We supply pneumatic components to machine builders, who use them in handling stations to turn parts over, swing a gripper or work a small gate. We need a small air-driven rotary actuator that swings a shaft through a quarter turn and back.

1. Swing: at least 90° and at most 105°, driven both ways.
2. Torque: 1.5 N m useful at the shaft on filtered air at 6.9 bar. It must stand 10.3 bar.
3. Shaft loads: a balanced tool of 11.3 kg in any attitude; at rest, 1,112 N sideways at the middle of the key; 111 N pushed along the shaft into the body.
4. Soft stops at both ends, each adjustable by itself, for 0.001 kg m² at 570°/s and for a compact 11.3 kg tool (0.021 kg m²) at 125°/s. The host machine's flow controls set the speed.
5. Free play at the shaft: 2° at most.
6. Tool side: 9.525 mm (3/8 in) shaft with a No. 204 Woodruff key, its middle 15 mm from the mounting face. Around the shaft, a locating pilot 22.2 mm across and 1.6 mm high.
7. Mounting from front or back by two screws 31.75 mm apart, level with the shaft and one each side of it: No. 10 screws right through, or 1/4-20 screws into the body. Also four No. 10-24 threads on a 25.4 mm square underneath. Nothing that turns may touch a plate on the back.
8. Two 1/4 in air hoses, pushed in by hand. The customer must be able to aim the connections without dismantling the unit.
9. Size, with fittings and with the hose connections pointing up: 160 mm long, 70 mm deep including the shaft, 60 mm high. Mass: 450 g at most.
10. Indoor use at 5 to 60 °C, with no greasing in service.
11. We expect to sell 5,000 a year, as a middle-priced product. Processes and suppliers are open.

# The design

**What has to turn, and with what**

The brief asks for 1.5 N m of useful torque. I allow a fifth for seal and gear friction, so the air must produce 1.5 / 0.8 = 1.88 N m.

A vane is the obvious compact choice. But the mounting screws pass 31.75 mm apart beside the shaft and hold its chamber to about 24 mm across. With a 10 mm hub it must then be 1,880 / (0.69 × (12² - 5²) / 2) = 46 mm long. The shaft needs at least 21 mm of the 70 mm depth in front, so under 3 mm would remain for both end walls. The vane must also seal along straight edges and corners, and the pressure surrounds the shaft, which then needs seals. An adjustable cushion is awkward too, because nothing in it moves in a straight line into a seal.

I choose a rack and pinion. A single double-acting piston with a rod could drive the rack, but the rod needs its own seal and takes area on the return. With a 6.35 mm rod in a 19.05 mm bore, 253 mm² × 0.69 MPa × 9.6 mm × 0.8 = 1.34 N m, so the bore would have to grow as well. Two opposed pistons, each pressurised only on its outer face, push equally both ways. The gear chamber between them carries no pressure, so the shaft needs no seal. A second rack would balance the tooth forces on the shaft, but it adds pistons and cylinders for torque I don't need.

**The pinion is sized by the pilot and the mounting screws**

The pinion enters the block through the front bushing's seat, which is as large as the 22.2 mm pilot, since the heads of the mounting screws leave no room for more. That bushing needs a shoulder to stop on, so the gear chamber is 21.2 mm across. The pinion's tips are 20.6 mm, which leaves 0.3 mm a side. That gives 24 teeth of module 0.8 and a pitch radius of 9.6 mm. I shorten the addendum to 0.7 mm; the contact ratio is still 1.7.

The bore follows. A 3/4 in (19.05 mm) bore has 285 mm², and 285 × 0.69 × 9.6 = 1.89 N m. A 5/8 in bore has 198 mm² and gives only 1.05 N m after friction.

A swing of 90° takes 15.1 mm of rack travel. I make it 16 mm, or 95.5°. At each reversal the rack first takes up the free play, which can reach 1.6°. The lengths may therefore add up to at most 0.6 mm wrong either way: the rack's travel is then worth 91.9° to 99.1°, and the shaft still turns 91.9 - 1.6 = 90.3°.

**Holding the rack to the pinion**

At 10.3 bar a piston pushes with 285 × 1.03 = 294 N. The teeth then push the rack away with 294 × tan 20° = 107 N. The piston pushes on the rack's axis but the pinion resists 4.2 mm above it, so the reaction under the rack moves 294 × 4.2 / 107 = 11.5 mm from the middle. A bronze saddle 25.7 mm long bears out to 12.55 mm and catches it, except in the last 0.8 mm of each stroke. There the rack's trailing end has passed that point, and at full load the piston seals must steady the rack with about 1 N. The saddle lies in a closed pocket in the passage floor, and the rack keeps it there.

The rack is a 12.7 mm round bar of 42CrMo4 with a flat. The flat is 7.8 mm wide at the tooth tips, so the pinion's teeth see about 294 / (7.8 × 0.8 × 0.337) = 140 MPa. The shaft is strain-hardened 304 that yields at 550 MPa, and the pinion is cut on it.

**Shaft and bushings**

The 1,112 N load acts 19.15 mm in front of the front bushing's middle, and the bearing lengths are 25.0 mm apart. The rear bushing carries 1,112 × 19.15 / 25.0 = 852 N and the front one 1,964 N. Bending at the front bushing is 21,300 N mm / 84.8 mm³ = 251 MPa. The front bushing sees 1,964 / (9.525 × 10.9) = 19 MPa at rest, and about a tenth of that from the 11.3 kg tool, plus up to 1.4 MPa from the rack.

Ball bearings would cost more and dent more easily under a load at rest. Oil-filled sintered bushings suit a slow quarter turn and need no greasing. The rear one has a flange for inward thrust. The front one stands proud as the pilot and is held by a set screw.

**Cushions, and ports that can be aimed**

Each piston carries a 6.35 mm spear that enters a floating seal in the end cap for the last 5 mm, or 30°. The trapped air then escapes only past a needle. At one turn open, its ring gap is 0.1 mm. On the return the seal lifts and passes air through six slots, 7.2 mm² in all. The fitting has 4.9 mm², so the needle's setting doesn't slow the start.

The tubes are 304 with a 0.8 mm wall. Threading that wall would leave little of it, so I roll the tube 0.5 mm into a groove in the cap, with anaerobic sealant for tightness. The price is that a cylinder is replaced whole. At the block, the tube has a flared lip clamped by a ring with three No. 6-32 screws. Slackening them lets the customer turn the cylinder and its port. At 0.5 N m a screw, above the drag of its locking patch, the clamp force is 3 × 0.5 / (0.2 × 0.0035) = 2,100 N. Friction on both faces of the lip holds about 2 × 0.15 × 2,100 × 0.0115 = 7 N m.

The ring's lowest lobe reaches 17.7 mm from the cylinder axis, which therefore lies 18 mm above the underside. The shaft is 13.8 mm higher.

**Making 5,000 a year**

The block is aluminium 6061-T6, milled from extruded bar. Finished, it weighs about 100 g; in steel it would be 100 × 7.85 / 2.7 = 290 g, which would take the unit from about 370 g to 560 g, past the limit. A die-casting tool would not save the boring of the seats. Shaft, rack, pistons, caps and needles are turned from bar. Bushings, saddle and clamp rings are pressed from powder and sintered, which suits shapes that can be pressed along one axis. Only the front bushing's groove for the set screw must be turned afterwards, and the rings' screw holes drilled. I buy the seals, roll pins, key, screws and push-in fittings. There is no wiring, and the two hoses plug into the fittings.

**Putting it together**

The rear bushing is pressed in through the front bore, and the greased saddle is pushed along the passage until it drops. The rack goes in with one piston on it, and the second is pinned on outside, so no seal passes through the block. With the rack centred, the shaft goes in with its key seat up, then the front bushing and its set screw. The finished cylinders slide over the seals and are screwed down. Key, fittings and label come last. Removing three screws gives access to a piston seal.

**Against the brief**

1. Swing: met, 95.5° less the free play, and 90.3° at the short end of the tolerances, if the lengths are held to 0.6 mm in all. There is no angle adjuster, so an exact 90° needs outside stops.
2. Torque: 1.51 N m by calculation. The friction allowance is an estimate, so to be tested; a shortfall would call for a larger bore. At 10.3 bar the tube wall sees 1.03 × 19.05 / (2 × 0.795) = 12 MPa; the rolled joint is to be tested.
3. Shaft loads: the shaft itself holds, at 251 MPa against a yield of 550 MPa. Oil-filled sintered iron takes some 50 MPa at rest, so the front bushing holds at 19 MPa. Inward thrust is met, at 111 N / 41 mm² = 2.7 MPa on the rear flange. Outward thrust hangs on the front set screw, and sideways load can press toward thin walls in the block; both to be tested.
4. Soft stops: each end has its own needle. Both loads carry 0.05 J, for example ½ × 0.001 × 9.95², and the driving air adds up to 197 N × 5 mm = 1 J along the cushion. That the cushions absorb it all is an estimate, so to be tested.
5. Free play: met. It is 0.12 mm at the teeth, or 0.7°. With the centres 0.15 mm too far apart and the bushing play added, it is about 1.6°, against 2° allowed.
6. Tool side: met, with a 9.525 mm shaft, a No. 204 key centred 15.0 mm from the mounting face, and a pilot of 22.2 × 1.6 mm.
7. Mounting: met. The shaft ends 1 mm under the rear face. The cost is thin metal: 0.56 mm between a front counterbore and the bushing seat, or 0.26 mm at the seat's chamfered mouth; 0.35 mm between a counterbore and an upper clamp screw's thread; under 0.5 mm between a counterbore and the block's end face; and about 0.5 mm between a mounting thread and the rack passage. None of these walls holds air, but the holes' tolerances must be set before release so that no cut breaks through.
8. Hoses: met, by push-in fittings for 1/4 in hose and by cylinders that turn once their screws are slackened. A port aimed forward, backward or down reaches past the mounting face on that side.
9. Size: met, 141.6 × 62.5 × 50 mm against 160 × 70 × 60 mm. Mass: met, about 370 g against 450 g, adding up the piece volumes; the model's 330 g is too low.
10. Temperature: met by the nitrile seals, which stand about -30 to 100 °C. Wear without greasing is to be tested.
11. Price: not costed. The unit cost at 5,000 a year must be worked out from quotes before release.

The model that follows still reckons with 0.85 mm of error in the lengths. The 0.6 mm must be shared out among the pieces' tolerances before the actuator is released.

design.py (build123d, millimetres) builds the pieces and their assembly, and ends with product, the parts list, where each made piece names the folder of its shop programs. Its other words: bodies: what moves as one, the first standing still; joins: how the copies of a body hold; joints: a tree, each at 0 in the pose drawn; holds_by: the pair that keeps a setting, or hand, or load; stops: copies that meet at the end of a range; couples: gears, screws, belts and cables; order: each copy with the way it comes from, and how far; show: about six seconds of the product at work; set: formed after fitting; yearly: how many are made in a year; spec: the ratings, loads, sizes and flows of such a product; drives: what moves each axis; tools: tool points with their payload.

FILE: design.py
"""Pneumatic rack-and-pinion rotary actuator: 3/4 in bore, one rack, 90 degrees, air cushions at both ends."""
from collections import namedtuple
from math import acos, cos, degrees, pi, radians, sin, sqrt, tan

from build123d import *


INCH = 25.4
Thread = namedtuple("Thread", "name d pitch drill")
UNF_4 = Thread("No. 4-48 UNF", 2.85, INCH / 48, 2.35)
UNC_6 = Thread("No. 6-32 UNC", 3.5, INCH / 32, 2.7)
UNC_10 = Thread("No. 10-24 UNC", 4.83, INCH / 24, 3.8)
UNF_10 = Thread("No. 10-32 UNF", 4.83, INCH / 32, 4.05)
UNC_QUARTER = Thread("1/4-20 UNC", 6.35, INCH / 20, 5.1)
LEAD_IN = 0.3  # chamfer of bores and of what goes into them
THREAD_MOUTH = 0.25  # chamfer of tapped holes

# Axes and gearing
SHAFT_Z = 31.8
CYLINDER_Z = 18
BORE = 3 / 4 * INCH
STROKE = 16  # stays within 90 to 105 degrees when the lengths add up to 0.85 off
MODULE, TEETH, PRESSURE_ANGLE = 0.8, 24, 20
BACKLASH = 0.06  # off the pinion's teeth and the rack's alike: runs with the centres 0.15 off
PITCH_R = MODULE * TEETH / 2
ADDENDUM = 0.7  # of the pinion, whose tips are turned short to clear the gear chamber
TIP_R, ROOT_R = PITCH_R + ADDENDUM, PITCH_R - 1.25 * MODULE
MM_PER_DEGREE = radians(PITCH_R)
SWING = STROKE / MM_PER_DEGREE

# Block
BLOCK_L, BLOCK_W, BLOCK_H, BLOCK_EDGE = 41.1, 34.8, 46, 0.2
FRONT_SEAT_D, REAR_SEAT_D = 7 / 8 * INCH, INCH / 2
THRUST_Y = 7.5  # inner faces of both bushings
CHAMBER_D, CHAMBER_FLOOR_Y = 21.2, -9  # clears the pinion's tips on worn bushings, and leaves the front bushing its shoulder
PASSAGE_D, PASSAGE_CHAMFER = 21, 0.5
BED_L, BED_W, BED_R, BED_FLOOR = 26, 15, 5.5, 11.8  # pocket of the rack support, its floor below the cylinder axis
RECESS_D, RECESS_DEPTH = 24.7, 1.3  # centres the tube's lip and the ring's spigot
MOUNT_PITCH, MOUNT_CBORE_D, MOUNT_CBORE_DEPTH = 1.25 * INCH, 8.4, 5  # for No. 10 socket screws, ASME B18.3
MOUNT_THREAD_L = 9.5  # 1/4-20 UNC from each counterbore
FOOT_PITCH, FOOT_THREAD_L, FOOT_DRILL_L = INCH, 9.5, 12.5  # four No. 10-24 UNC holes in the underside
BOLT_CIRCLE, BOLT_ANGLES = 30, (60, 180, 300)  # retainer screws, from twelve o'clock
BOLT_THREAD_L, BOLT_DRILL_L = 7.7, 9.2
SET_SCREW_AT = (-6.35, 12.7)
SET_THREAD_L = 8.5  # runs out in the front seat
LABEL_D, LABEL_T, LABEL_AT = 15, 0.15, (1.4, -6.2)

# Pinion shaft and key
SHAFT_D, SHAFT_OUT, SHAFT_CHAMFER = 3 / 8 * INCH, 27.7, 0.7
SHAFT_SUNK = 1  # under the rear face, clear of a plate that the block is bolted to
SHAFT_REAR, SHAFT_TIP = SHAFT_SUNK - BLOCK_W / 2, BLOCK_W / 2 + SHAFT_OUT
CENTRE_HOLE_D, CENTRE_HOLE_ANGLE = 1.8, 60
CENTRE_HOLE_DEPTH = CENTRE_HOLE_D / 2 / tan(radians(CENTRE_HOLE_ANGLE / 2))
PINION_W, PINION_CHAMFER = 10, 1  # the chamfer leads the teeth into the rack
COLLAR_D, END_PLAY = 12.5, 0.2  # thrust collars beside the pinion
COLLAR_Y = THRUST_Y - END_PLAY / 2
KEY_D, KEY_W, KEY_H, KEY_SEAT_DEPTH = INCH / 2, 1.59, 5.05, 4.25  # Woodruff No. 204, ANSI B17.2
KEY_GRIP = 0.02  # the key is so much wider than its seat
KEY_Y = SHAFT_TIP - INCH / 2
KEY_CENTRE = SHAFT_D / 2 - KEY_SEAT_DEPTH + KEY_D / 2

# Bushings
FRONT_BORE = 9.56  # 0.3765 in, a running fit on the 3/8 in shaft
REAR_BORE = 9.6  # 0.378 in: closes to the same when the bushing is pressed in
PILOT_D, PILOT_H = 22.2, 1.6
FRONT_BUSH_L = BLOCK_W / 2 + PILOT_H - THRUST_Y
LOCK_GROOVE_D, LOCK_GROOVE_W = 19.2, 4  # takes the set screw's point
LOCK_GROOVE_AT = SET_SCREW_AT[1] - THRUST_Y
REAR_BUSH_D = REAR_SEAT_D + 0.04  # press fit
REAR_BUSH_SUNK = 0.3  # under the rear face, so that a mounting plate can't push it in
REAR_BUSH_L = BLOCK_W / 2 - THRUST_Y - REAR_BUSH_SUNK
FLANGE_D, FLANGE_T = 15, -CHAMBER_FLOOR_Y - THRUST_Y  # carries the thrust

# Rack and its support
RACK_D, RACK_L, RACK_GAPS = INCH / 2, 1.5 * INCH, 13
RACK_PITCH = pi * MODULE
PITCH_LINE = SHAFT_Z - CYLINDER_Z - PITCH_R  # above the rack's axis
RACK_FLAT = PITCH_LINE + MODULE
SOCKET_D, SOCKET_DEPTH, SOCKET_CHAMFER = INCH / 4, 8.5, 0.5  # in the piston's hub
SOCKET_DRILL_D, SOCKET_DRILL_DEPTH = 6.1, 9.2
SPIGOT_D, SPIGOT_L = SOCKET_D - 0.04, 8
PIN_D, PIN_L, PIN_WALL, PIN_SLIT, PIN_HOLE_D = 2.49, 11.1, 0.55, 0.3, 2.4  # 3/32 in roll pin, ASME B18.8.2
PIN_AT = 4  # from the rack's shoulder
SUPPORT_L, SUPPORT_W = BED_L - 0.3, BED_W - 0.1  # the tooth force meets the saddle 11.5 from its middle
SADDLE_R, SUPPORT_H, SUPPORT_LAND = RACK_D / 2 + 0.03, 6.8, 0.15

# End cap, measured from the face that stops the piston
CAP_END_X, CAP_L, CAP_D, CAP_CHAMFER = 70.8, 24.6, 22.2, 1
CAP_X = CAP_END_X - CAP_L
SHANK_D, SHANK_L = BORE - 0.03, 4.9  # anaerobic sealant fills the play
ROLL_AT, ROLL_W, ROLL_DEPTH = 2.2, 1.6, 0.5  # the groove that the roller sinks in the tube
SHANK_GROOVE_W = 2  # takes the tube's wall under it
SKIRT_FROM, BAND_TO = ROLL_AT + ROLL_W / 2, 6.4
BEAD_W, BEAD_D, BAND_D = 1.2, 21.9, 21.5  # the skirt is turned at the bead's diameter, and rolled shut on the tube's end
POCKET_D, POCKET_DEPTH, MOUTH_D = 7.5, 17.3, 8.5
CUSHION_GROOVE_D, CUSHION_GROOVE_AT, CUSHION_GROOVE_W = 11.1, 1.7, 2.9  # the seal floats in it, 0.4 a side and 0.5 along
FEED_L, FEED_W, FEED_DEPTH = 17, 4, 0.8  # slot that leads air under the piston's boss to its whole face, 6.4 mm2
PORT_X = 60.5
PORT_AT = PORT_X - CAP_X
PORT_FACE, PORT_FACE_D, PORT_THREAD_L = 10.4, 8, 5.3  # No. 10-32 UNF port on a spot face
NEEDLE_OFFSET, NEEDLE_BORE_D = 7.3, 4.8
NEEDLE_DRILL_D, NEEDLE_REAM_DEPTH = 4.6, 5.5  # the needle's head stays off this step when its cone seats
NEEDLE_BORE_DEPTH, NEEDLE_TAP_DEPTH, NEEDLE_SEAT_DEPTH = 6.05, 10.3, 12.8
BLEED_D, BLEED_L = 1.2, 2.5  # its edge is the needle's seat
AIRWAY_D = 1.5  # from the chamber to the bleed hole, and from the needle across to the pocket
CROSS_OFFSET = 1  # the cross hole lies inboard of the port's axis, clear of the needle's thread
AIRWAY_L = CAP_L - NEEDLE_SEAT_DEPTH - BLEED_L
STAKE_W, STAKE_REACH, STAKE_T = 3, 0.5, 0.8  # lug that keeps the needle captive: it bears 400 N
DENT_AT, DENT_L, DENT_DEPTH = 0.8, 0.6, 0.45  # the staking punch's mark, from the edge of the needle's bore

# Cylinder tube and retainer ring
TUBE_D = 20.64  # 13/16 in
LIP_D, LIP_T, LIP_BEND_R = RECESS_D - 0.06, 0.7, 0.8  # bent round one wall, then coined flat and true to the bore
TUBE_X = BLOCK_L / 2 - RECESS_DEPTH
TUBE_L = CAP_X + SHANK_L - TUBE_X
RING_GAP = 0.2  # the ring stands off the block, so that all the screws' force clamps the lip
RING_X = BLOCK_L / 2 + RING_GAP
RING_D, RING_T, RING_BORE, RING_CHAMFER, RING_LAND = 35.4, 4.4, 21.2, 0.4, 0.15
RING_SPIGOT_D, RING_SPIGOT_H, RING_SPIGOT_DRAFT = RECESS_D - 0.1, RING_X - TUBE_X - LIP_T, 10  # bears on the lip
RING_LOBE, RING_TOP, RING_SIDE = 14, 12.7, 14.6  # degrees of each lobe; middles of the upper side and the lower ones
RING_HOLE_D = 3.7

# Piston, measured from the rack's shoulder
PISTON_L = CAP_X - STROKE / 2 - RACK_L / 2
PISTON_D, HEAD_L, HUB_D = BORE - 0.55, 7.5, 11.5  # only the seal touches the tube: the plays of bed, saddle, spigot and lip add up to 0.13 a side
BOSS_D, BOSS_H = 12.5, 0.5  # meets the cap, and leaves the rest of the piston's face open to the bleed hole
HEAD_TO = PISTON_L - BOSS_H
HEAD_FROM = HEAD_TO - HEAD_L
SEAL_GROOVE_D, SEAL_GROOVE_W = INCH / 2, 3.6  # for a 1/2 x 3/4 x 1/8 in U-cup
SEAL_GROOVE_AT = HEAD_FROM + 2.3
SPEAR_D, SPEAR_L, SPEAR_NOSE_D, SPEAR_NOSE_L = INCH / 4, 9.9, 5.3, 1.5  # cushions the last 30 degrees
PISTON_SEAL_H, LIP_SQUEEZE = 3.2, 0.35  # the U-cup's height, and the interference of each of its lips

# Floating cushion seal, measured from the face that seats on the groove's wall toward the port
CUSHION_SEAL_D, CUSHION_SEAL_H, CUSHION_HEEL_D = 10.3, 2.4, 6.8
CUSHION_LIP_D, CUSHION_LIP_FROM, CUSHION_LIP_TO = SPEAR_D - 0.3, 0.4, 0.8
CHECK_SLOTS, CHECK_SLOT_W, CHECK_SLOT_DEPTH = 6, 1.5, 0.8  # 7.2 mm2 for the starting air; the fitting has 4.9

# Cushion needle, measured from the top of its head
NEEDLE_D, NEEDLE_HEAD_L, NEEDLE_CHAMFER = NEEDLE_BORE_D - 0.1, 3.4, 0.15
SLOT_W, SLOT_DEPTH = 1, 0.7
ORING_BORE, ORING_CORD = 3, 1
ORING_GROOVE_D, ORING_GROOVE_AT, ORING_GROOVE_W = 3.2, 1.4, 1.3
RELIEF_D, RELIEF_L, NEEDLE_THREAD_TO = 2.1, 1, 7.8
STEM_D, POINT_D, POINT_L, NEEDLE_L = 1.6, 0.7, 2.4, 12.5
NEEDLE_OPEN = 360  # degrees off its seat
NEEDLE_SEATS_AT = NEEDLE_L - POINT_L * (BLEED_D - POINT_D) / (STEM_D - POINT_D)
NEEDLE_SUNK = NEEDLE_SEAT_DEPTH - NEEDLE_SEATS_AT - UNF_4.pitch * NEEDLE_OPEN / 360
NEEDLE_BACK = (NEEDLE_SUNK - STAKE_T) / UNF_4.pitch * 360  # degrees further out to the lug
NEEDLE_X = CAP_END_X - NEEDLE_SUNK

# No. 6-32 screws, ASME B18.3
SCREW_L, SCREW_HEAD_D, SCREW_HEAD_H, SCREW_KEY, SCREW_SOCKET, SCREW_KNURLS = 11.1, 5.7, 3.5, 2.78, 2, 30
SET_SCREW_L, SET_POINT_D, SET_KEY = 4.76, 2, 1.59
SET_POINT_Z = SHAFT_Z + sqrt((LOCK_GROOVE_D / 2) ** 2 - (abs(SET_SCREW_AT[0]) - SET_POINT_D / 2) ** 2)

# Push-in fittings, No. 10-32 UNF to 1/4 in tube, measured from the face on the gasket
GASKET_D, GASKET_T = 7.7, 1
STUD_L, STUD_BORE, HOSE_D, HOSE_STOP = 5, 2.5, INCH / 4, 4
COLLET_D, COLLET_L = 8.6, 5
HOSE_SEAL_CORD, HOSE_SEAL_ROOM = 1.35, 1.7  # O-ring under the collet, which the hose squeezes by a sixth
HEX_AF, HEX_FROM, HEX_TO, HEX_FOOT_D, HEX_NECK_D, HEX_BODY_H, HEX_TURN = 12.7, 6.6, 12.6, 11.1, 10.4, 15.4, 50
GREEN_D, GREEN_T, GREEN_TOP = 11.8, 3.1, 20.2
ROUND_D, ROUND_FROM, ROUND_BODY_H, ROUND_AF, ROUND_TURN = 11.9, 6.2, 16.5, 8, 55
GUIDE_D, GUIDE_T = 11.2, 0.7
RED_D, RED_T, RED_TOP, RED_SLEEVE_D = 12.4, 1.8, 20.6, 8

UP = (Align.CENTER, Align.CENTER, Align.MIN)
DOWN = (Align.CENTER, Align.CENTER, Align.MAX)


def polar(radius, angle):
    return radius * cos(radians(angle)), radius * sin(radians(angle))


BOLTS = [polar(BOLT_CIRCLE / 2, angle) for angle in BOLT_ANGLES]  # (up, across) from the cylinder axis


def on_cylinder(side, x, below=0):
    """A place on the right (1) or left (-1) cylinder: z points outward, x up."""
    return Plane((side * x, 0, CYLINDER_Z - below), x_dir=(0, 0, 1), z_dir=(side, 0, 0)).location


def on_shaft(y, way=1, above=0):
    """A place on the shaft: z points to the front (1) or the rear (-1), x up."""
    return Plane((0, way * y, SHAFT_Z + above), x_dir=(0, 0, 1), z_dir=(0, way, 0)).location


def on_port(side, height=0, turn=0):
    """A place on a fitting's axis, above its gasket."""
    return Location((side * PORT_X, 0, CYLINDER_Z + PORT_FACE + GASKET_T + height), (0, 0, turn))


def half_section(*corners):
    """The half section of a round piece about z. A corner is (diameter, z), or (diameter, z, chamfer)."""
    with BuildSketch(Plane.XZ, mode=Mode.PRIVATE) as section:
        with BuildLine():
            Polyline([(d / 2, z) for d, z, *_ in corners], close=True)
        make_face()
        for d, z, size in (corner for corner in corners if len(corner) == 3):
            chamfer(section.vertices().sort_by_distance((d / 2, z, 0))[0], size)
    return section.sketch


def tapped_hole(thread, length, drilled):
    """A chamfered thread at its major diameter and the core hole beyond it, from z = 0 down."""
    with BuildPart(mode=Mode.PRIVATE) as hole:
        Cylinder(thread.drill / 2, drilled, align=DOWN)
        Cylinder(thread.d / 2, length, align=DOWN)
        Cone(thread.d / 2, thread.d / 2 + THREAD_MOUTH, THREAD_MOUTH, align=DOWN)
    return hole.part


def bed_section(width, height):
    """The section of the rack support's pocket about the cylinder axis, x up: a flat floor between two round flanks."""
    with BuildSketch(mode=Mode.PRIVATE) as section:
        with Locations((-BED_FLOOR, 0)):
            Rectangle(height, width, align=(Align.MIN, Align.CENTER))
        fillet(section.vertices().group_by(Axis.X)[0], BED_R)
    return section.sketch


def make_block():
    bed = bed_section(BED_W, SUPPORT_H)
    bolt_hole = tapped_hole(UNC_6, BOLT_THREAD_L, BOLT_DRILL_L)
    foot_hole = tapped_hole(UNC_10, FOOT_THREAD_L, FOOT_DRILL_L)
    mount_hole = tapped_hole(UNC_QUARTER, MOUNT_THREAD_L, BLOCK_W / 2)
    set_screw_hole = tapped_hole(UNC_6, SET_THREAD_L, SET_THREAD_L)
    with BuildPart() as block:
        Box(BLOCK_L, BLOCK_W, BLOCK_H, align=UP)
        chamfer(block.edges(), BLOCK_EDGE)
        # Front seat, gear chamber and rear seat, in line
        with Locations(on_shaft(BLOCK_W / 2)):
            CounterSinkHole(FRONT_SEAT_D / 2, FRONT_SEAT_D / 2 + LEAD_IN, BLOCK_W / 2 - THRUST_Y, 90)
            Hole(CHAMBER_D / 2, BLOCK_W / 2 - CHAMBER_FLOOR_Y)
        with Locations(on_shaft(CHAMBER_FLOOR_Y)):
            CounterSinkHole(REAR_SEAT_D / 2, REAR_SEAT_D / 2 + LEAD_IN, BLOCK_W, 90)
        with Locations(on_shaft(BLOCK_W / 2, -1)):
            Cone(REAR_SEAT_D / 2, REAR_SEAT_D / 2 + BLOCK_EDGE, BLOCK_EDGE, align=DOWN, mode=Mode.SUBTRACT)
        # Rack passage, and the closed pocket in its floor that holds the support
        with BuildSketch(Plane(on_cylinder(1, 0))):
            Circle(PASSAGE_D / 2)
        extrude(amount=BLOCK_L / 2, both=True, mode=Mode.SUBTRACT)
        with BuildSketch(Plane(on_cylinder(1, 0))):
            add(bed)
        extrude(amount=BED_L / 2, both=True, mode=Mode.SUBTRACT)
        for side in (1, -1):
            # Cylinder flange
            with Locations(on_cylinder(side, BLOCK_L / 2)):
                Hole(RECESS_D / 2, RECESS_DEPTH)
                Cone(RECESS_D / 2, RECESS_D / 2 + LEAD_IN, LEAD_IN, align=DOWN, mode=Mode.SUBTRACT)
                with Locations((0, 0, -RECESS_DEPTH)):
                    CounterSinkHole(PASSAGE_D / 2, PASSAGE_D / 2 + PASSAGE_CHAMFER, BLOCK_L / 2, 90)
                with Locations(*BOLTS):
                    add(bolt_hole, mode=Mode.SUBTRACT)
            # Mounting holes beside the shaft
            with Locations(on_shaft(BLOCK_W / 2 - MOUNT_CBORE_DEPTH, side)), GridLocations(0, MOUNT_PITCH, 1, 2):
                Cylinder(MOUNT_CBORE_D / 2, MOUNT_CBORE_DEPTH, align=UP, mode=Mode.SUBTRACT)
                add(mount_hole, mode=Mode.SUBTRACT)
        with Locations(Rot(180, 0, 0)), GridLocations(FOOT_PITCH, FOOT_PITCH, 2, 2):
            add(foot_hole, mode=Mode.SUBTRACT)
        with Locations((*SET_SCREW_AT, BLOCK_H)):
            add(set_screw_hole, mode=Mode.SUBTRACT)
    return block.part


def tooth_gap():
    """One involute gap of the pinion, about the x axis."""
    base_r = PITCH_R * cos(radians(PRESSURE_ANGLE))

    def involute(r):
        return degrees(tan(acos(base_r / r)) - acos(base_r / r))

    at_base = degrees((RACK_PITCH / 2 + BACKLASH) / 2 / PITCH_R) - involute(PITCH_R)
    radii = [base_r + (TIP_R + 0.1 - base_r) * (k / 5) ** 1.5 for k in range(6)]
    flank = [polar(r, at_base + involute(r)) for r in radii]
    with BuildSketch(mode=Mode.PRIVATE) as gap:
        with BuildLine():
            Line(polar(ROOT_R, at_base), flank[0])
            Spline(flank)
            Line(flank[-1], (TIP_R + MODULE, 0))
            mirror(about=Plane.XZ)
            ThreePointArc(polar(ROOT_R, at_base), (ROOT_R, 0), polar(ROOT_R, -at_base))
        make_face()
    return gap.sketch


def make_pinion_shaft():
    gap = tooth_gap()
    with BuildPart() as shaft:
        revolve(half_section(
            (0, SHAFT_REAR), (SHAFT_D, SHAFT_REAR, SHAFT_CHAMFER), (SHAFT_D, -COLLAR_Y), (COLLAR_D, -COLLAR_Y),
            (COLLAR_D, -PINION_W / 2), (2 * TIP_R, -PINION_W / 2, PINION_CHAMFER), (2 * TIP_R, PINION_W / 2, PINION_CHAMFER),
            (COLLAR_D, PINION_W / 2), (COLLAR_D, COLLAR_Y), (SHAFT_D, COLLAR_Y), (SHAFT_D, SHAFT_TIP, SHAFT_CHAMFER),
            (CENTRE_HOLE_D, SHAFT_TIP), (0, SHAFT_TIP - CENTRE_HOLE_DEPTH)), Axis.Z)
        # Teeth; one stands in line with the key seat
        with BuildSketch():
            with PolarLocations(0, TEETH, start_angle=180 / TEETH):
                add(gap)
        extrude(amount=COLLAR_Y, both=True, mode=Mode.SUBTRACT)
        # Woodruff key seat
        with BuildSketch(Plane.XZ), Locations((KEY_CENTRE, KEY_Y)):
            Circle(KEY_D / 2)
        extrude(amount=KEY_W / 2, both=True, mode=Mode.SUBTRACT)
    return shaft.part


def make_front_bushing():
    low, high = LOCK_GROOVE_AT - LOCK_GROOVE_W / 2, LOCK_GROOVE_AT + LOCK_GROOVE_W / 2
    with BuildPart() as bushing:
        revolve(half_section(
            (FRONT_BORE, 0, LEAD_IN), (PILOT_D, 0, LEAD_IN), (PILOT_D, low), (LOCK_GROOVE_D, low), (LOCK_GROOVE_D, high),
            (PILOT_D, high), (PILOT_D, FRONT_BUSH_L, LEAD_IN), (FRONT_BORE, FRONT_BUSH_L, LEAD_IN)), Axis.Z)
    return bushing.part


def make_rear_bushing():
    with BuildPart() as bushing:
        revolve(half_section(
            (REAR_BORE, 0, LEAD_IN), (FLANGE_D, 0), (FLANGE_D, FLANGE_T), (REAR_BUSH_D, FLANGE_T),
            (REAR_BUSH_D, REAR_BUSH_L, LEAD_IN), (REAR_BORE, REAR_BUSH_L, LEAD_IN)), Axis.Z)
    return bushing.part


def make_rack():
    shoulder, end = RACK_L / 2, RACK_L / 2 + SPIGOT_L
    slope, half_gap = tan(radians(PRESSURE_ANGLE)), (RACK_PITCH / 2 + BACKLASH) / 2
    depth = 1.25 * MODULE
    with BuildPart() as rack:
        revolve(half_section(
            (0, -end), (SPIGOT_D, -end, LEAD_IN), (SPIGOT_D, -shoulder), (RACK_D, -shoulder, LEAD_IN),
            (RACK_D, shoulder, LEAD_IN), (SPIGOT_D, shoulder), (SPIGOT_D, end, LEAD_IN), (0, end)), Axis.Z)
        split(bisect_by=Plane.YZ.offset(RACK_FLAT), keep=Keep.BOTTOM)
        # Teeth
        with BuildSketch(Plane.XZ), Locations((PITCH_LINE, 0)), GridLocations(0, RACK_PITCH, 1, RACK_GAPS):
            Polygon((-depth, -half_gap + depth * slope), (depth, -half_gap - depth * slope),
                    (depth, half_gap + depth * slope), (-depth, half_gap - depth * slope), align=None)
        extrude(amount=RACK_D / 2, both=True, mode=Mode.SUBTRACT)
        # Roll pin holes
        with BuildSketch(Plane.YZ), GridLocations(0, RACK_L + 2 * PIN_AT, 1, 2):
            Circle(PIN_HOLE_D / 2)
        extrude(amount=RACK_D / 2, both=True, mode=Mode.SUBTRACT)
    return rack.part


def support_section(inset=0):
    """The rack support's outline: its back lies in the pocket, and the rack in its saddle."""
    back = bed_section(SUPPORT_W, SUPPORT_H)
    with BuildSketch(mode=Mode.PRIVATE) as section:
        add(back)
        with Locations((SADDLE_R - RACK_D / 2, 0)):
            Circle(SADDLE_R, mode=Mode.SUBTRACT)
        fillet(section.vertices().group_by(Axis.X)[-1], 2 * LEAD_IN)
        if inset:
            offset(amount=-inset)
    return section.sketch


def make_rack_support():
    with BuildPart() as support:
        extrude(support_section(SUPPORT_LAND), SUPPORT_L / 2, both=True)
        # Lead-ins for the pocket and the rack; each ends in a narrow land
        ends = support.edges().group_by(Axis.Z)
        chamfer(ends[0] + ends[-1], LEAD_IN)
        extrude(support_section(), SUPPORT_L / 2 - LEAD_IN, both=True)
    return support.part


def make_piston():
    groove_to, tip = SEAL_GROOVE_AT + SEAL_GROOVE_W, PISTON_L + SPEAR_L
    with BuildPart() as piston:
        revolve(half_section(
            (0, 0), (HUB_D, 0, LEAD_IN), (HUB_D, HEAD_FROM), (PISTON_D, HEAD_FROM, LEAD_IN),
            (PISTON_D, SEAL_GROOVE_AT), (SEAL_GROOVE_D, SEAL_GROOVE_AT), (SEAL_GROOVE_D, groove_to), (PISTON_D, groove_to),
            (PISTON_D, HEAD_TO, LEAD_IN), (BOSS_D, HEAD_TO), (BOSS_D, PISTON_L),
            (SPEAR_D, PISTON_L), (SPEAR_D, tip - SPEAR_NOSE_L), (SPEAR_NOSE_D, tip), (0, tip)), Axis.Z)
        # Socket for the rack's spigot, and the roll pin hole
        with Locations(Rot(180, 0, 0)):
            CounterSinkHole(SOCKET_D / 2, SOCKET_D / 2 + SOCKET_CHAMFER, SOCKET_DEPTH, 90)
            Hole(SOCKET_DRILL_D / 2, SOCKET_DRILL_DEPTH)
        with BuildSketch(Plane.YZ), Locations((0, PIN_AT)):
            Circle(PIN_HOLE_D / 2)
        extrude(amount=HUB_D, both=True, mode=Mode.SUBTRACT)
    return piston.part


def roll_arc(d, at, width):
    """Three points of a rolled groove in a wall of diameter d."""
    return (d / 2, at - width / 2), (d / 2 - ROLL_DEPTH, at), (d / 2, at + width / 2)


def make_cylinder_tube():
    inner, outer, roll_at = BORE / 2, TUBE_D / 2, CAP_X + ROLL_AT - TUBE_X
    inside, outside = roll_arc(BORE, roll_at, SHANK_GROOVE_W), roll_arc(TUBE_D, roll_at, ROLL_W)
    with BuildPart() as tube:
        with BuildSketch(Plane.XZ) as wall:
            with BuildLine():
                Polyline(inside[0], (inner, 0), (LIP_D / 2, 0), (LIP_D / 2, LIP_T), (outer, LIP_T), outside[0])
                ThreePointArc(outside)
                Polyline(outside[-1], (outer, TUBE_L), (inner, TUBE_L), inside[-1])
                ThreePointArc(inside)
            make_face()
            # The lip's bend leads the piston seal in
            fillet(wall.vertices().sort_by_distance((inner, 0, 0))[0], LIP_BEND_R + outer - inner)
            fillet(wall.vertices().sort_by_distance((outer, LIP_T, 0))[0], LIP_BEND_R)
        revolve(axis=Axis.Z)
    return tube.part


def cap_body():
    """The end cap without its rolled skirt and staked lug."""
    groove_to = CUSHION_GROOVE_AT + CUSHION_GROOVE_W
    port = tapped_hole(UNF_10, PORT_THREAD_L, PORT_FACE)
    with BuildPart(mode=Mode.PRIVATE) as cap:
        revolve(half_section(
            (MOUTH_D, 0, LEAD_IN), (SHANK_D, 0, LEAD_IN), (SHANK_D, SHANK_L), (BAND_D, SHANK_L), (BAND_D, BAND_TO),
            (CAP_D, BAND_TO), (CAP_D, CAP_L, CAP_CHAMFER), (0, CAP_L), (0, POCKET_DEPTH), (POCKET_D, POCKET_DEPTH),
            (POCKET_D, groove_to), (CUSHION_GROOVE_D, groove_to), (CUSHION_GROOVE_D, CUSHION_GROOVE_AT),
            (MOUTH_D, CUSHION_GROOVE_AT)), Axis.Z)
        # Groove that the tube is rolled into
        with BuildSketch(Plane.XZ):
            with BuildLine():
                groove = ThreePointArc(roll_arc(BORE, ROLL_AT, SHANK_GROOVE_W))
                Line(groove @ 0, groove @ 1)
            make_face()
        revolve(axis=Axis.Z, mode=Mode.SUBTRACT)
        # Feed slot across the stop face
        with BuildSketch():
            SlotOverall(FEED_L, FEED_W)
        extrude(amount=FEED_DEPTH, mode=Mode.SUBTRACT)
        # Port, and the cross hole that runs on from it to the needle
        with Locations(Plane((PORT_FACE, 0, PORT_AT), z_dir=(1, 0, 0))):
            Cylinder(PORT_FACE_D / 2, CAP_D / 2, align=UP, mode=Mode.SUBTRACT)
            add(port, mode=Mode.SUBTRACT)
        with Locations(Plane((PORT_FACE, 0, PORT_AT - CROSS_OFFSET), z_dir=(1, 0, 0))):
            Hole(AIRWAY_D / 2, PORT_FACE + NEEDLE_OFFSET)
        # Needle: seal bore, thread, chamber, and the bleed hole whose edge is its seat
        with Locations((-NEEDLE_OFFSET, 0, CAP_L)):
            CounterSinkHole(NEEDLE_BORE_D / 2, NEEDLE_BORE_D / 2 + NEEDLE_CHAMFER, NEEDLE_REAM_DEPTH, 60)
            Hole(NEEDLE_DRILL_D / 2, NEEDLE_BORE_DEPTH)
            Hole(UNF_4.d / 2, NEEDLE_TAP_DEPTH)
            Hole(UNF_4.drill / 2, NEEDLE_SEAT_DEPTH)
            Hole(BLEED_D / 2, CAP_L)
        with Locations((-NEEDLE_OFFSET, 0, 0)):
            Cylinder(AIRWAY_D / 2, AIRWAY_L, align=UP, mode=Mode.SUBTRACT)
    return cap.part


def make_end_cap():
    body = cap_body()
    mouth = -NEEDLE_OFFSET + NEEDLE_BORE_D / 2
    with BuildPart() as cap:
        add(body)
        # Skirt: the roller leaves a shallow band and pushes up a bead at the rim
        with BuildSketch(Plane.XZ):
            with BuildLine():
                rim, band = (BAND_D / 2, SKIRT_FROM), (BAND_D / 2, SKIRT_FROM + BEAD_W)
                Polyline(rim, (TUBE_D / 2, SKIRT_FROM), (TUBE_D / 2, SHANK_L), (BAND_D / 2, SHANK_L), band)
                ThreePointArc(band, (BEAD_D / 2, SKIRT_FROM + BEAD_W / 2), rim)
            make_face()
        revolve(axis=Axis.Z)
        # Stake over the needle's head
        with Locations((mouth, 0, CAP_L)):
            Box(2 * STAKE_REACH, STAKE_W, STAKE_T, align=DOWN)
            with Locations((DENT_AT, 0)):
                Box(DENT_L, STAKE_W, DENT_DEPTH, align=DOWN, mode=Mode.SUBTRACT)
    return cap.part


def ring_outline(inset=0):
    """Three lobes joined by arcs; the upper arc is the flatter one."""
    with BuildSketch(mode=Mode.PRIVATE) as outline:
        with BuildLine():
            for lobe, middle in zip(BOLT_ANGLES, (RING_SIDE, RING_SIDE, RING_TOP)):
                tip = CenterArc((0, 0), RING_D / 2 - inset, lobe - RING_LOBE / 2, RING_LOBE)
                ThreePointArc(tip @ 1, polar(middle - inset, lobe + 60), polar(RING_D / 2 - inset, lobe + 120 - RING_LOBE / 2))
        make_face()
    return outline.sketch


def make_retainer_ring(drilled=True):
    face_d = RING_SPIGOT_D - 2 * RING_SPIGOT_H * tan(radians(RING_SPIGOT_DRAFT))
    land_d, land_at = RING_BORE + 2 * RING_LAND, RING_CHAMFER - RING_SPIGOT_H
    with BuildPart() as ring:
        extrude(ring_outline(RING_LAND), RING_T)
        Hole(RING_BORE / 2 + RING_LAND)
        chamfer(ring.edges().group_by(Axis.Z)[-1], RING_CHAMFER)
        # Both chamfers end in a narrow land, so that the punch has no feather edge
        extrude(ring_outline(), RING_T - RING_CHAMFER)
        Hole(RING_BORE / 2)
        # Spigot that clamps the tube's lip; its chamfer clears the lip's bend
        revolve(half_section((RING_BORE, 0), (RING_BORE, land_at), (land_d, land_at), (land_d + 2 * RING_CHAMFER, -RING_SPIGOT_H),
                             (face_d, -RING_SPIGOT_H), (RING_SPIGOT_D, 0)), Axis.Z)
        if drilled:
            with Locations(*BOLTS):
                Hole(RING_HOLE_D / 2)
    return ring.part


def make_cushion_needle():
    groove_to, relief_to = ORING_GROOVE_AT + ORING_GROOVE_W, NEEDLE_HEAD_L + RELIEF_L
    with BuildPart() as needle:
        revolve(half_section(
            (0, 0), (NEEDLE_D, 0, NEEDLE_CHAMFER), (NEEDLE_D, -ORING_GROOVE_AT), (ORING_GROOVE_D, -ORING_GROOVE_AT),
            (ORING_GROOVE_D, -groove_to), (NEEDLE_D, -groove_to), (NEEDLE_D, -NEEDLE_HEAD_L, NEEDLE_CHAMFER),
            (RELIEF_D, -NEEDLE_HEAD_L), (RELIEF_D, -relief_to), (UNF_4.d, -relief_to), (UNF_4.d, -NEEDLE_THREAD_TO, LEAD_IN),
            (STEM_D, -NEEDLE_THREAD_TO), (STEM_D, POINT_L - NEEDLE_L), (POINT_D, -NEEDLE_L), (0, -NEEDLE_L)), Axis.Z)
        Box(SLOT_W, NEEDLE_BORE_D, SLOT_DEPTH, align=DOWN, mode=Mode.SUBTRACT)
    return needle.part


def make_piston_seal():
    """A U-cup: its heel on z = 0, its lips up."""
    inside, outside, height = SEAL_GROOVE_D, BORE, PISTON_SEAL_H
    wall = (outside - inside) / 2
    lip_in, lip_out = inside - 2 * LIP_SQUEEZE, outside + 2 * LIP_SQUEEZE
    with BuildPart() as seal:
        revolve(half_section(
            (inside, 0), (outside - 0.1 * wall, 0), (outside - 0.1 * wall, 0.4 * height), (lip_out, 0.9 * height),
            (outside - 0.4 * wall, height), (outside - 0.8 * wall, 0.45 * height), (inside + 0.8 * wall, 0.45 * height),
            (inside + 0.4 * wall, height), (lip_in, 0.9 * height), (inside, 0.4 * height)), Axis.Z)
    return seal.part


def make_cushion_seal():
    """A check valve. Trapped air presses its plain face on the groove's wall; supply air lifts it off, and passes round its rim and through its slots."""
    slot_floor = CUSHION_SEAL_H - CHECK_SLOT_DEPTH
    with BuildPart() as seal:
        revolve(half_section(
            (CUSHION_HEEL_D, 0), (CUSHION_SEAL_D, 0, LEAD_IN), (CUSHION_SEAL_D, CUSHION_SEAL_H), (POCKET_D, CUSHION_SEAL_H),
            (POCKET_D, slot_floor), (CUSHION_LIP_D, CUSHION_LIP_TO), (CUSHION_LIP_D, CUSHION_LIP_FROM)), Axis.Z)
        with BuildSketch(Plane.XY.offset(slot_floor)), PolarLocations(CUSHION_SEAL_D / 2, CHECK_SLOTS):
            Rectangle(CUSHION_SEAL_D - SPEAR_D, CHECK_SLOT_W)
        extrude(amount=CHECK_SLOT_DEPTH, mode=Mode.SUBTRACT)
    return seal.part


def make_needle_o_ring():
    with BuildPart() as ring:
        Torus((ORING_BORE + ORING_CORD) / 2, ORING_CORD / 2)
    return ring.part


def make_roll_pin():
    bore = PIN_D - 2 * PIN_WALL
    with BuildPart() as pin:
        revolve(half_section((bore, -PIN_L / 2), (PIN_D, -PIN_L / 2, LEAD_IN), (PIN_D, PIN_L / 2, LEAD_IN), (bore, PIN_L / 2)), Axis.Z)
        Box(PIN_D, PIN_SLIT, PIN_L, align=(Align.MIN, Align.CENTER, Align.CENTER), mode=Mode.SUBTRACT)
    return pin.part


def make_woodruff_key():
    with BuildPart() as key:
        with BuildSketch(Plane.XZ):
            Circle(KEY_D / 2)
        extrude(amount=(KEY_W + KEY_GRIP) / 2, both=True)
        split(bisect_by=Plane.YZ.offset(KEY_H - KEY_D / 2), keep=Keep.BOTTOM)
    return key.part


def make_cap_screw():
    with BuildPart() as screw:
        revolve(half_section((0, -SCREW_L), (UNC_6.d, -SCREW_L, UNC_6.pitch / 2), (UNC_6.d, 0), (SCREW_HEAD_D, 0),
                             (SCREW_HEAD_D, SCREW_HEAD_H, LEAD_IN), (0, SCREW_HEAD_H)), Axis.Z)
        with BuildSketch(Plane.XY.offset(SCREW_HEAD_H)):
            RegularPolygon(SCREW_KEY / 2, 6, major_radius=False)
        extrude(amount=-SCREW_SOCKET, mode=Mode.SUBTRACT)
        # Straight knurl
        with BuildSketch(), PolarLocations(SCREW_HEAD_D / 2, SCREW_KNURLS, start_angle=180 / SCREW_KNURLS):
            RegularPolygon(0.13, 4)
        extrude(amount=0.75 * SCREW_HEAD_H, mode=Mode.SUBTRACT)
    return screw.part


def make_set_screw():
    with BuildPart() as screw:
        revolve(half_section((0, 0), (UNC_6.d, 0, (UNC_6.d - SET_POINT_D) / 2), (UNC_6.d, SET_SCREW_L, LEAD_IN), (0, SET_SCREW_L)), Axis.Z)
        with BuildSketch(Plane.XY.offset(SET_SCREW_L)):
            RegularPolygon(SET_KEY / 2, 6, major_radius=False)
        extrude(amount=-SCREW_SOCKET, mode=Mode.SUBTRACT)
    return screw.part


def make_label():
    """The stuck-on film disc, without its print."""
    with BuildPart() as label:
        Cylinder(LABEL_D / 2, LABEL_T, align=UP)
    return label.part


def make_port_gasket():
    with BuildPart() as gasket:
        Cylinder(GASKET_D / 2, GASKET_T, align=DOWN)
        Hole(UNF_10.d / 2 + 0.05)
    return gasket.part


def fitting_core(top):
    """Corners that both fittings share: down the collet seat, hose socket and air way, and back up the stud."""
    floor = top - COLLET_L - HOSE_SEAL_ROOM
    return [(COLLET_D, top), (COLLET_D, floor), (HOSE_D, floor), (HOSE_D, HOSE_STOP), (STUD_BORE, HOSE_STOP),
            (STUD_BORE, -STUD_L), (UNF_10.d, -STUD_L, UNF_10.pitch / 2), (UNF_10.d, 0)]


def make_hose_seal():
    with BuildPart() as ring:
        Torus((COLLET_D - HOSE_SEAL_CORD) / 2, HOSE_SEAL_CORD / 2, align=UP)
    return ring.part


def make_hex_fitting():
    corners_d = HEX_AF / cos(radians(30)) - 0.2
    with BuildPart() as fitting:
        revolve(half_section(
            *fitting_core(HEX_BODY_H), (HEX_FOOT_D, 0, 0.6), (HEX_FOOT_D, HEX_FROM), (HEX_AF - 0.2, HEX_FROM),
            (corners_d, HEX_FROM + 0.4), (corners_d, HEX_TO - 0.6), (HEX_AF - 0.4, HEX_TO), (HEX_AF - 0.8, HEX_TO + 0.9),
            (HEX_NECK_D, HEX_BODY_H - 1), (HEX_NECK_D, HEX_BODY_H, LEAD_IN)), Axis.Z)
        with BuildSketch():
            RegularPolygon(HEX_AF / 2, 6, major_radius=False)
        extrude(amount=HEX_BODY_H, both=True, mode=Mode.INTERSECT)
    return fitting.part


def make_hex_fitting_collet():
    foot, shoulder, top = HEX_BODY_H - COLLET_L, GREEN_TOP - GREEN_T, GREEN_TOP - LEAD_IN
    with BuildPart() as collet:
        revolve(half_section((HOSE_D, foot), (COLLET_D, foot), (COLLET_D, shoulder), (HOSE_D + 0.8, shoulder),
                             (HOSE_D + 0.8, top), (HOSE_D, top)), Axis.Z)
    return collet.part


def make_green_release_ring():
    with BuildPart() as ring:
        Cylinder(GREEN_D / 2, GREEN_T, align=DOWN)
        fillet(ring.edges().group_by(Axis.Z)[-1], GREEN_T / 2)
        fillet(ring.edges().group_by(Axis.Z)[0], GREEN_T / 4)
        Hole((HOSE_D + 0.8) / 2)
    return ring.part


def make_round_fitting():
    corners_d = ROUND_AF / cos(radians(30)) - 0.2
    with BuildPart() as fitting:
        revolve(half_section(
            *fitting_core(ROUND_BODY_H), (GASKET_D, 0), (GASKET_D, 0.8), (corners_d, 1.3), (corners_d, ROUND_FROM),
            (ROUND_D, ROUND_FROM, LEAD_IN), (ROUND_D, ROUND_BODY_H, LEAD_IN)), Axis.Z)
        # Spanner flats under the barrel
        with BuildSketch():
            Circle(ROUND_D / 2)
            RegularPolygon(ROUND_AF / 2, 6, major_radius=False, mode=Mode.SUBTRACT)
        extrude(amount=ROUND_FROM, mode=Mode.SUBTRACT)
    return fitting.part


def make_round_fitting_collet():
    foot, top = ROUND_BODY_H - COLLET_L, ROUND_BODY_H + GUIDE_T
    with BuildPart() as collet:
        revolve(half_section((HOSE_D, foot), (COLLET_D, foot), (COLLET_D, ROUND_BODY_H), (GUIDE_D, ROUND_BODY_H, 0.2),
                             (GUIDE_D, top, 0.2), (RED_SLEEVE_D, top), (RED_SLEEVE_D, foot + COLLET_L / 2)), Axis.Z)
    return collet.part


def make_red_release_ring():
    with BuildPart() as ring:
        Cylinder(RED_D / 2, RED_T, align=DOWN)
        fillet(ring.edges().filter_by(GeomType.CIRCLE), RED_T / 4)
        Cylinder(RED_SLEEVE_D / 2, RED_TOP - ROUND_BODY_H + COLLET_L / 2, align=DOWN)
        CounterSinkHole(HOSE_D / 2, HOSE_D / 2 + LEAD_IN, RED_TOP, 90)
    return ring.part

if __name__ == "__main__":
    SIDES = (1, -1)  # right, left
    piston, piston_seal, roll_pin = make_piston(), make_piston_seal(), make_roll_pin()
    tube, cap, ring, screw = make_cylinder_tube(), make_end_cap(), make_retainer_ring(), make_cap_screw()
    cushion_seal, needle, o_ring, gasket = make_cushion_seal(), make_cushion_needle(), make_needle_o_ring(), make_port_gasket()
    assembly = Compound(children=[
        Location() * make_block(),  # Block-1
        on_shaft(0) * make_pinion_shaft(),  # Pinion shaft-1
        on_shaft(KEY_Y, above=KEY_CENTRE) * make_woodruff_key(),  # Woodruff key-1
        on_shaft(THRUST_Y) * make_front_bushing(),  # Front bushing-1
        on_shaft(THRUST_Y, -1) * make_rear_bushing(),  # Rear bushing-1
        Location((*SET_SCREW_AT, SET_POINT_Z)) * make_set_screw(),  # Set screw-1
        on_cylinder(1, 0) * make_rack(),  # Rack-1
        on_cylinder(1, 0) * make_rack_support(),  # Rack support-1
        *[on_cylinder(s, RACK_L / 2) * piston for s in SIDES],  # Piston
        *[on_cylinder(s, RACK_L / 2 + SEAL_GROOVE_AT) * piston_seal for s in SIDES],  # Piston seal
        *[Location((s * (RACK_L / 2 + PIN_AT), 0, CYLINDER_Z)) * roll_pin for s in SIDES],  # Roll pin
        *[on_cylinder(s, TUBE_X) * tube for s in SIDES],  # Cylinder tube
        *[on_cylinder(s, RING_X) * ring for s in SIDES],  # Retainer ring
        *[on_cylinder(s, RING_X + RING_T) * Location(bolt) * screw for s in SIDES for bolt in BOLTS],  # Cap screw
        *[on_cylinder(s, CAP_X) * cap for s in SIDES],  # End cap
        *[on_cylinder(s, CAP_X + CUSHION_GROOVE_AT + CUSHION_GROOVE_W) * Rot(180, 0, 0) * cushion_seal for s in SIDES],  # Cushion seal
        *[on_cylinder(s, NEEDLE_X, NEEDLE_OFFSET) * needle for s in SIDES],  # Cushion needle
        *[on_cylinder(s, NEEDLE_X - ORING_GROOVE_AT - ORING_GROOVE_W / 2, NEEDLE_OFFSET) * o_ring for s in SIDES],  # Needle O-ring
        *[on_port(s) * gasket for s in SIDES],  # Port gasket
        on_port(1, turn=HEX_TURN) * make_hex_fitting(),  # Hex fitting-1
        on_port(1, HEX_BODY_H - COLLET_L - HOSE_SEAL_ROOM) * make_hose_seal(),  # Hex fitting O-ring-1
        on_port(1) * make_hex_fitting_collet(),  # Hex fitting collet-1
        on_port(1, GREEN_TOP) * make_green_release_ring(),  # Green release ring-1
        on_port(-1, turn=ROUND_TURN) * make_round_fitting(),  # Round fitting-1
        on_port(-1, ROUND_BODY_H - COLLET_L - HOSE_SEAL_ROOM) * make_hose_seal(),  # Round fitting O-ring-1
        on_port(-1) * make_round_fitting_collet(),  # Round fitting collet-1
        on_port(-1, RED_TOP) * make_red_release_ring(),  # Red release ring-1
        Location((*LABEL_AT, BLOCK_H)) * make_label(),  # Label-1
    ])


def thread_of(thread, start, end, male=True, x=0):
    return {"male": male, "d": thread.d, "pitch": thread.pitch, "from": [x, 0, start], "to": [x, 0, end]}


def cylinder_steps(n, side):
    """A cylinder is built aside: the cap takes its seal and needle and is staked. Its shank is primed and wetted with anaerobic sealant,
    the flared tube with its ring is pushed home under the skirt and rolled into the groove, and the skirt is rolled shut. A leak test follows."""
    out, back = [side, 0, 0], [-side, 0, 0]
    return [
        {"group": f"needle {n}", "steps": [
            {"put": [f"Cushion needle-{n}"]},
            {"put": [f"Needle O-ring-{n}"], "from": back, "travel": 15}]},
        {"group": f"tube {n}", "steps": [
            {"put": [f"Cylinder tube-{n}"]},
            {"put": [f"Retainer ring-{n}"], "from": out, "travel": 40}]},
        {"group": f"cylinder {n}", "steps": [
            {"put": [f"End cap-{n}"]},
            {"put": [f"Cushion seal-{n}"], "from": back, "travel": 10},
            {"put": [f"@needle {n}"], "from": out, "travel": 20},
            {"put": [f"@tube {n}"], "from": back, "travel": 15}]}]


HEX_FITTING = "push-in fitting No. 10-32 UNF to 1/4 in tube, hexagon body, 20 bar"
ROUND_FITTING = "push-in fitting No. 10-32 UNF to 1/4 in tube, round body, 15 bar"
CUSHIONED = 30 * MM_PER_DEGREE  # travel with a spear in its seal
CHAMBER_X = CAP_X - CUSHIONED / 4  # in the air between piston and cap
HOSE_Z = CYLINDER_Z + PORT_FACE + HEX_BODY_H  # in a fitting's mouth

# Supply: air at 6.9 bar, 10.3 at most, from the host's 5/2 valve to the two fittings. There are no cables, boards or sensors.
# Air at the green fitting drives the rack to -x and turns the key toward +x: 285 mm2 x 0.69 MPa x 9.6 mm = 1.9 N m.
product = {
    "name": "Pneumatic rack-and-pinion rotary actuator, 3/4 in bore, 90 degrees, cushioned",
    "yearly": 5000,
    "pieces": {
        "Block": {"folder": "block", "material": "aluminium 6061-T6", "finish": "anodised aluminium"},
        "Pinion shaft": {"folder": "pinion_shaft", "material": "stainless steel 304", "finish": "stainless steel"},  # strain-hardened bar, yield 550 MPa
        "Front bushing": {"folder": "front_bushing", "material": "sintered steel", "finish": "steel"},  # oil-filled iron-copper
        "Rear bushing": {"folder": "rear_bushing", "material": "sintered steel", "finish": "steel"},  # oil-filled iron-copper
        "Rack": {"folder": "rack", "material": "alloy steel 42CrMo4", "finish": "steel"},
        "Rack support": {"folder": "rack_support", "material": "sintered bronze", "finish": "bronze"},
        "Piston": {"folder": "piston", "material": "aluminium 6061-T6", "finish": "aluminium"},
        "Cylinder tube": {"folder": "cylinder_tube", "material": "stainless steel 304", "finish": "stainless steel", "set": True},  # annealed: it flares, and springs back less than the cap under it
        "End cap": {"folder": "end_cap", "material": "aluminium 6061-T4", "finish": "anodised aluminium", "set": True,
                    "threads": [thread_of(UNF_4, CAP_L - NEEDLE_BORE_DEPTH, CAP_L - NEEDLE_TAP_DEPTH, False, -NEEDLE_OFFSET)]},
        "Retainer ring": {"folder": "retainer_ring", "material": "sintered stainless steel", "finish": "stainless steel"},
        "Cushion needle": {"folder": "cushion_needle", "material": "stainless steel 303", "finish": "stainless steel",
                           "threads": [thread_of(UNF_4, -NEEDLE_HEAD_L - RELIEF_L, -NEEDLE_THREAD_TO)]},
        "Piston seal": {"bought": "U-cup lip seal 1/2 x 3/4 x 1/8 in, NBR", "material": "rubber NBR", "finish": "black rubber"},
        "Cushion seal": {"bought": "floating cushion seal with check slots 1/4 x 13/32 x 3/32 in, NBR", "material": "rubber NBR", "finish": "black rubber"},
        "Needle O-ring": {"bought": "ORING 3x1", "material": "rubber NBR"},
        "Roll pin": {"bought": "slotted spring pin 3/32 x 7/16 in", "material": "spring steel", "finish": "blackened steel"},  # 2.55 across when free
        "Woodruff key": {"bought": "Woodruff key No. 204", "material": "steel C45", "finish": "steel"},
        "Cap screw": {"bought": "socket head cap screw No. 6-32 x 7/16 in with locking patch", "material": "alloy steel 42CrMo4", "finish": "blackened steel",
                      "threads": [thread_of(UNC_6, 0, -SCREW_L)]},
        "Set screw": {"bought": "socket set screw No. 6-32 x 3/16 in with locking patch", "material": "alloy steel 42CrMo4", "finish": "blackened steel",
                      "threads": [thread_of(UNC_6, SET_SCREW_L, 0)]},
        "Port gasket": {"bought": "nylon sealing washer for No. 10-32 ports", "material": "PA6", "finish": "#b9b79c plastic"},
        "Hex fitting": {"bought": HEX_FITTING, "material": "brass C360", "finish": "brass", "threads": [thread_of(UNF_10, 0, -STUD_L)]},
        "Hex fitting O-ring": {"bought": HEX_FITTING, "material": "rubber NBR", "finish": "black rubber"},
        "Hex fitting collet": {"bought": HEX_FITTING, "material": "brass C360", "finish": "brass"},
        "Green release ring": {"bought": HEX_FITTING, "material": "acetal (POM)", "finish": "#0f8f58 plastic"},
        "Round fitting": {"bought": ROUND_FITTING, "material": "brass C360", "finish": "brass", "threads": [thread_of(UNF_10, 0, -STUD_L)]},
        "Round fitting O-ring": {"bought": ROUND_FITTING, "material": "rubber NBR", "finish": "black rubber"},
        "Round fitting collet": {"bought": ROUND_FITTING, "material": "stainless steel 304", "finish": "stainless steel"},
        "Red release ring": {"bought": ROUND_FITTING, "material": "acetal (POM)", "finish": "#f0505f plastic"},
        "Label": {"bought": "self-adhesive film label, 15 round", "material": "PET", "finish": "#2c4f94 plastic"},
    },
    "bodies": {
        "housing": ["Block-1"],
        "rack": ["Rack-1", "Piston-1", "Piston-2", "Piston seal-1", "Piston seal-2", "Roll pin-1", "Roll pin-2"],
        "shaft": ["Pinion shaft-1", "Woodruff key-1"],
        "right needle": ["Cushion needle-1", "Needle O-ring-1"],
        "left needle": ["Cushion needle-2", "Needle O-ring-2"],
    },
    "joins": [
        ["Rear bushing-1", "Block-1", "press"],
        ["Woodruff key-1", "Pinion shaft-1", "press"],
        ["Label-1", "Block-1", "glue"],
        # The fittings come assembled; their collets and release rings are snapped in and slide to free the hose
        ["Hex fitting collet-1", "Hex fitting-1", "press"],
        ["Green release ring-1", "Hex fitting collet-1", "press"],
        ["Round fitting collet-1", "Round fitting-1", "press"],
        ["Red release ring-1", "Round fitting collet-1", "press"],
        *[[f"Roll pin-{n}", other, "press"] for n in (1, 2) for other in (f"Piston-{n}", "Rack-1")],
        # The rolled groove carries the load; the sealant in it and on the shank only keeps it tight
        *[[f"End cap-{n}", f"Cylinder tube-{n}", how] for n in (1, 2) for how in ("glue", "crimp")],
    ],
    "joints": [
        {"name": "stroke", "type": "slide", "on": "housing", "moves": "rack", "at": [0, 0, CYLINDER_Z], "axis": [-1, 0, 0],
         "range": [-STROKE / 2, STROKE / 2]},
        {"name": "swing", "type": "hinge", "on": "housing", "moves": "shaft", "at": [0, 0, SHAFT_Z], "axis": [0, 1, 0],
         "range": [-SWING / 2, SWING / 2]},
        *[{"name": f"{hand} cushion", "type": "screw", "on": "housing", "moves": f"{hand} needle",
           "at": [side * NEEDLE_X, 0, CYLINDER_Z - NEEDLE_OFFSET], "axis": [-side, 0, 0], "pitch": UNF_4.pitch,
           "range": [-NEEDLE_BACK, NEEDLE_OPEN], "holds_by": [f"Needle O-ring-{n}", f"End cap-{n}"]}
          for n, side, hand in ((1, 1, "right"), (2, -1, "left"))],
    ],
    "stops": [
        {"joint": "stroke", "at": -STROKE / 2, "between": ["Piston-1", "End cap-1"]},
        {"joint": "stroke", "at": STROKE / 2, "between": ["Piston-2", "End cap-2"]},
        *[{"joint": f"{hand} cushion", "at": end, "between": [f"Cushion needle-{n}", f"End cap-{n}"]}
          for n, hand in ((1, "right"), (2, "left")) for end in (-NEEDLE_BACK, NEEDLE_OPEN)],  # staked lug, seat
    ],
    "couples": [{"follows": "swing", "drive": "stroke", "ratio": 1 / MM_PER_DEGREE, "between": ["Pinion shaft-1", "Rack-1"]}],
    # Each cylinder only pushes: the one named drives toward -x, Cylinder tube-2 and Piston-2 drive back with the same force
    "drives": [{"joint": "stroke", "by": ["Cylinder tube-1", "Piston-1"], "rated": 197, "peak": 295, "speed": 415, "brake": False}],
    # The payload is what the bushings carry in any attitude (111 N of thrust), balanced about the shaft; off centre the torque limits it.
    # The drive's speed is the unloaded one. The host's meter-out flow controls are set so that a load enters the cushion with 0.05 J
    # at most (an estimate): 570 degrees a second for 0.001 kg m2, 125 for a compact 11.3 kg (0.021 kg m2). More than that needs outside stops.
    "tools": [{"on": "Pinion shaft-1", "at": [0, KEY_Y, SHAFT_Z], "payload_kg": 11.3}],
    "order": [
        {"put": ["Block-1"]},
        {"put": ["Rear bushing-1"], "from": [0, 1, 0], "travel": 40},
        {"put": ["Rack support-1"], "path": [[0, 0, 3], [40, 0, 0]]},  # greased, pushed along the passage until it drops into its pocket
        {"group": "rack unit", "steps": [
            {"put": ["Rack-1"]},
            {"put": ["Piston-1"], "from": [1, 0, 0], "travel": 15},
            {"put": ["Roll pin-1"], "from": [0, 0, 1], "travel": 20},
            {"put": ["Piston seal-1"], "from": [1, 0, 0], "travel": 20}]},
        {"put": ["@rack unit"], "from": [1, 0, 0], "travel": 55},  # bare spigot first: no seal passes through the block
        {"group": "left piston", "steps": [
            {"put": ["Piston-2"]},
            {"put": ["Piston seal-2"], "from": [-1, 0, 0], "travel": 20}]},
        {"put": ["@left piston"], "from": [-1, 0, 0], "travel": 15},
        {"put": ["Roll pin-2"], "from": [0, 0, 1], "travel": 40},  # pressed in with the rack run out to the left and the hub on a V-block
        {"put": ["Pinion shaft-1"], "from": [0, 1, 0], "travel": 40},  # rack centred, key seat up
        {"put": ["Front bushing-1"], "from": [0, 1, 0], "travel": 45},
        {"put": ["Set screw-1"], "from": [0, 0, 1], "travel": 12},
        # A cylinder turns to aim its port until its screws are tightened, in turn, to 0.5 N m above the running torque
        # of each one's locking patch: 2100 N on the lip then hold 7 N m
        *cylinder_steps(1, 1),
        {"put": ["@cylinder 1"], "from": [1, 0, 0], "travel": 35},
        {"put": ["Cap screw-1", "Cap screw-2", "Cap screw-3"], "from": [1, 0, 0], "travel": 60},
        *cylinder_steps(2, -1),
        {"put": ["@cylinder 2"], "from": [-1, 0, 0], "travel": 35},
        {"put": ["Cap screw-4", "Cap screw-5", "Cap screw-6"], "from": [-1, 0, 0], "travel": 60},
        {"put": ["Woodruff key-1"], "from": [0, 0, 1], "travel": 15},
        {"put": ["Port gasket-1", "Port gasket-2"], "from": [0, 0, 1], "travel": 10},
        {"put": ["Hex fitting-1", "Hex fitting O-ring-1", "Hex fitting collet-1", "Green release ring-1"], "from": [0, 0, 1], "travel": 15},
        {"put": ["Round fitting-1", "Round fitting O-ring-1", "Round fitting collet-1", "Red release ring-1"], "from": [0, 0, 1], "travel": 15},
        {"put": ["Label-1"], "from": [0, 0, 1], "travel": 10},
    ],
    "show": [
        {"move": {"stroke": STROKE / 2 - CUSHIONED}, "seconds": 0.3},
        {"move": {"stroke": STROKE / 2}, "seconds": 1},
        {"move": {"stroke": CUSHIONED - STROKE / 2}, "seconds": 0.5},
        {"move": {"stroke": -STROKE / 2}, "seconds": 1},
        {"move": {"right cushion": 180, "left cushion": 180}, "seconds": 0.7},
        {"move": {"stroke": STROKE / 2 - CUSHIONED}, "seconds": 0.5},
        {"move": {"stroke": STROKE / 2}, "seconds": 1.4},
        {"move": {"stroke": 0, "right cushion": 0, "left cushion": 0}, "seconds": 0.8},
    ],
    "spec": {
        "size": [141.6, 62.5, 50],
        "grams": 330,  # 310 for the actuator, and an estimate of 20 for the fittings
        "mates": [["Block-1", "1/4-20"], ["Block-1", "holes 31.75"]],
        "work": [{"drive": "stroke", "by": "fluid", "out": "swing", "travel": 90, "newtons": 1500, "rated": 197}],  # useful torque: 80% of theory
        "loads": [
            {"in": "Cylinder tube-1", "bar": 10.3},
            {"in": "Cylinder tube-2", "bar": 10.3},
            {"joint": "swing", "newton_metres": 2.81},
            {"on": "Pinion shaft-1", "newtons": 1112, "way": [0, 0, -1], "at": [0, KEY_Y, SHAFT_Z]},  # the bushings' limit at rest; they turn under the payload
            {"on": "Pinion shaft-1", "newtons": 111, "way": [0, -1, 0], "at": [0, SHAFT_TIP, SHAFT_Z]},
        ],
        "flows": [
            # From each fitting through the pocket to its piston
            *[{"of": "air", "bar": 10.3, "in": [side * PORT_X, 0, HOSE_Z],
               "out": [side * CHAMBER_X, 0, CYLINDER_Z + NEEDLE_OFFSET], "bore": 2} for side in (1, -1)],
            # With the spear in its seal, the trapped air leaves only past the needle: a ring gap of 0.1 at one turn open
            *[{"of": "air", "bar": 10.3, "in": [side * CHAMBER_X, 0, CYLINDER_Z + NEEDLE_OFFSET], "out": [side * PORT_X, 0, HOSE_Z], "bore": 0.1,
               "open": {"stroke": side * (CUSHIONED - STROKE) / 2, f"{hand} cushion": 0},
               "shut": {"stroke": side * (CUSHIONED - STROKE) / 2, f"{hand} cushion": NEEDLE_OPEN}}
              for side, hand in ((1, "right"), (-1, "left"))],
        ],
    },
}
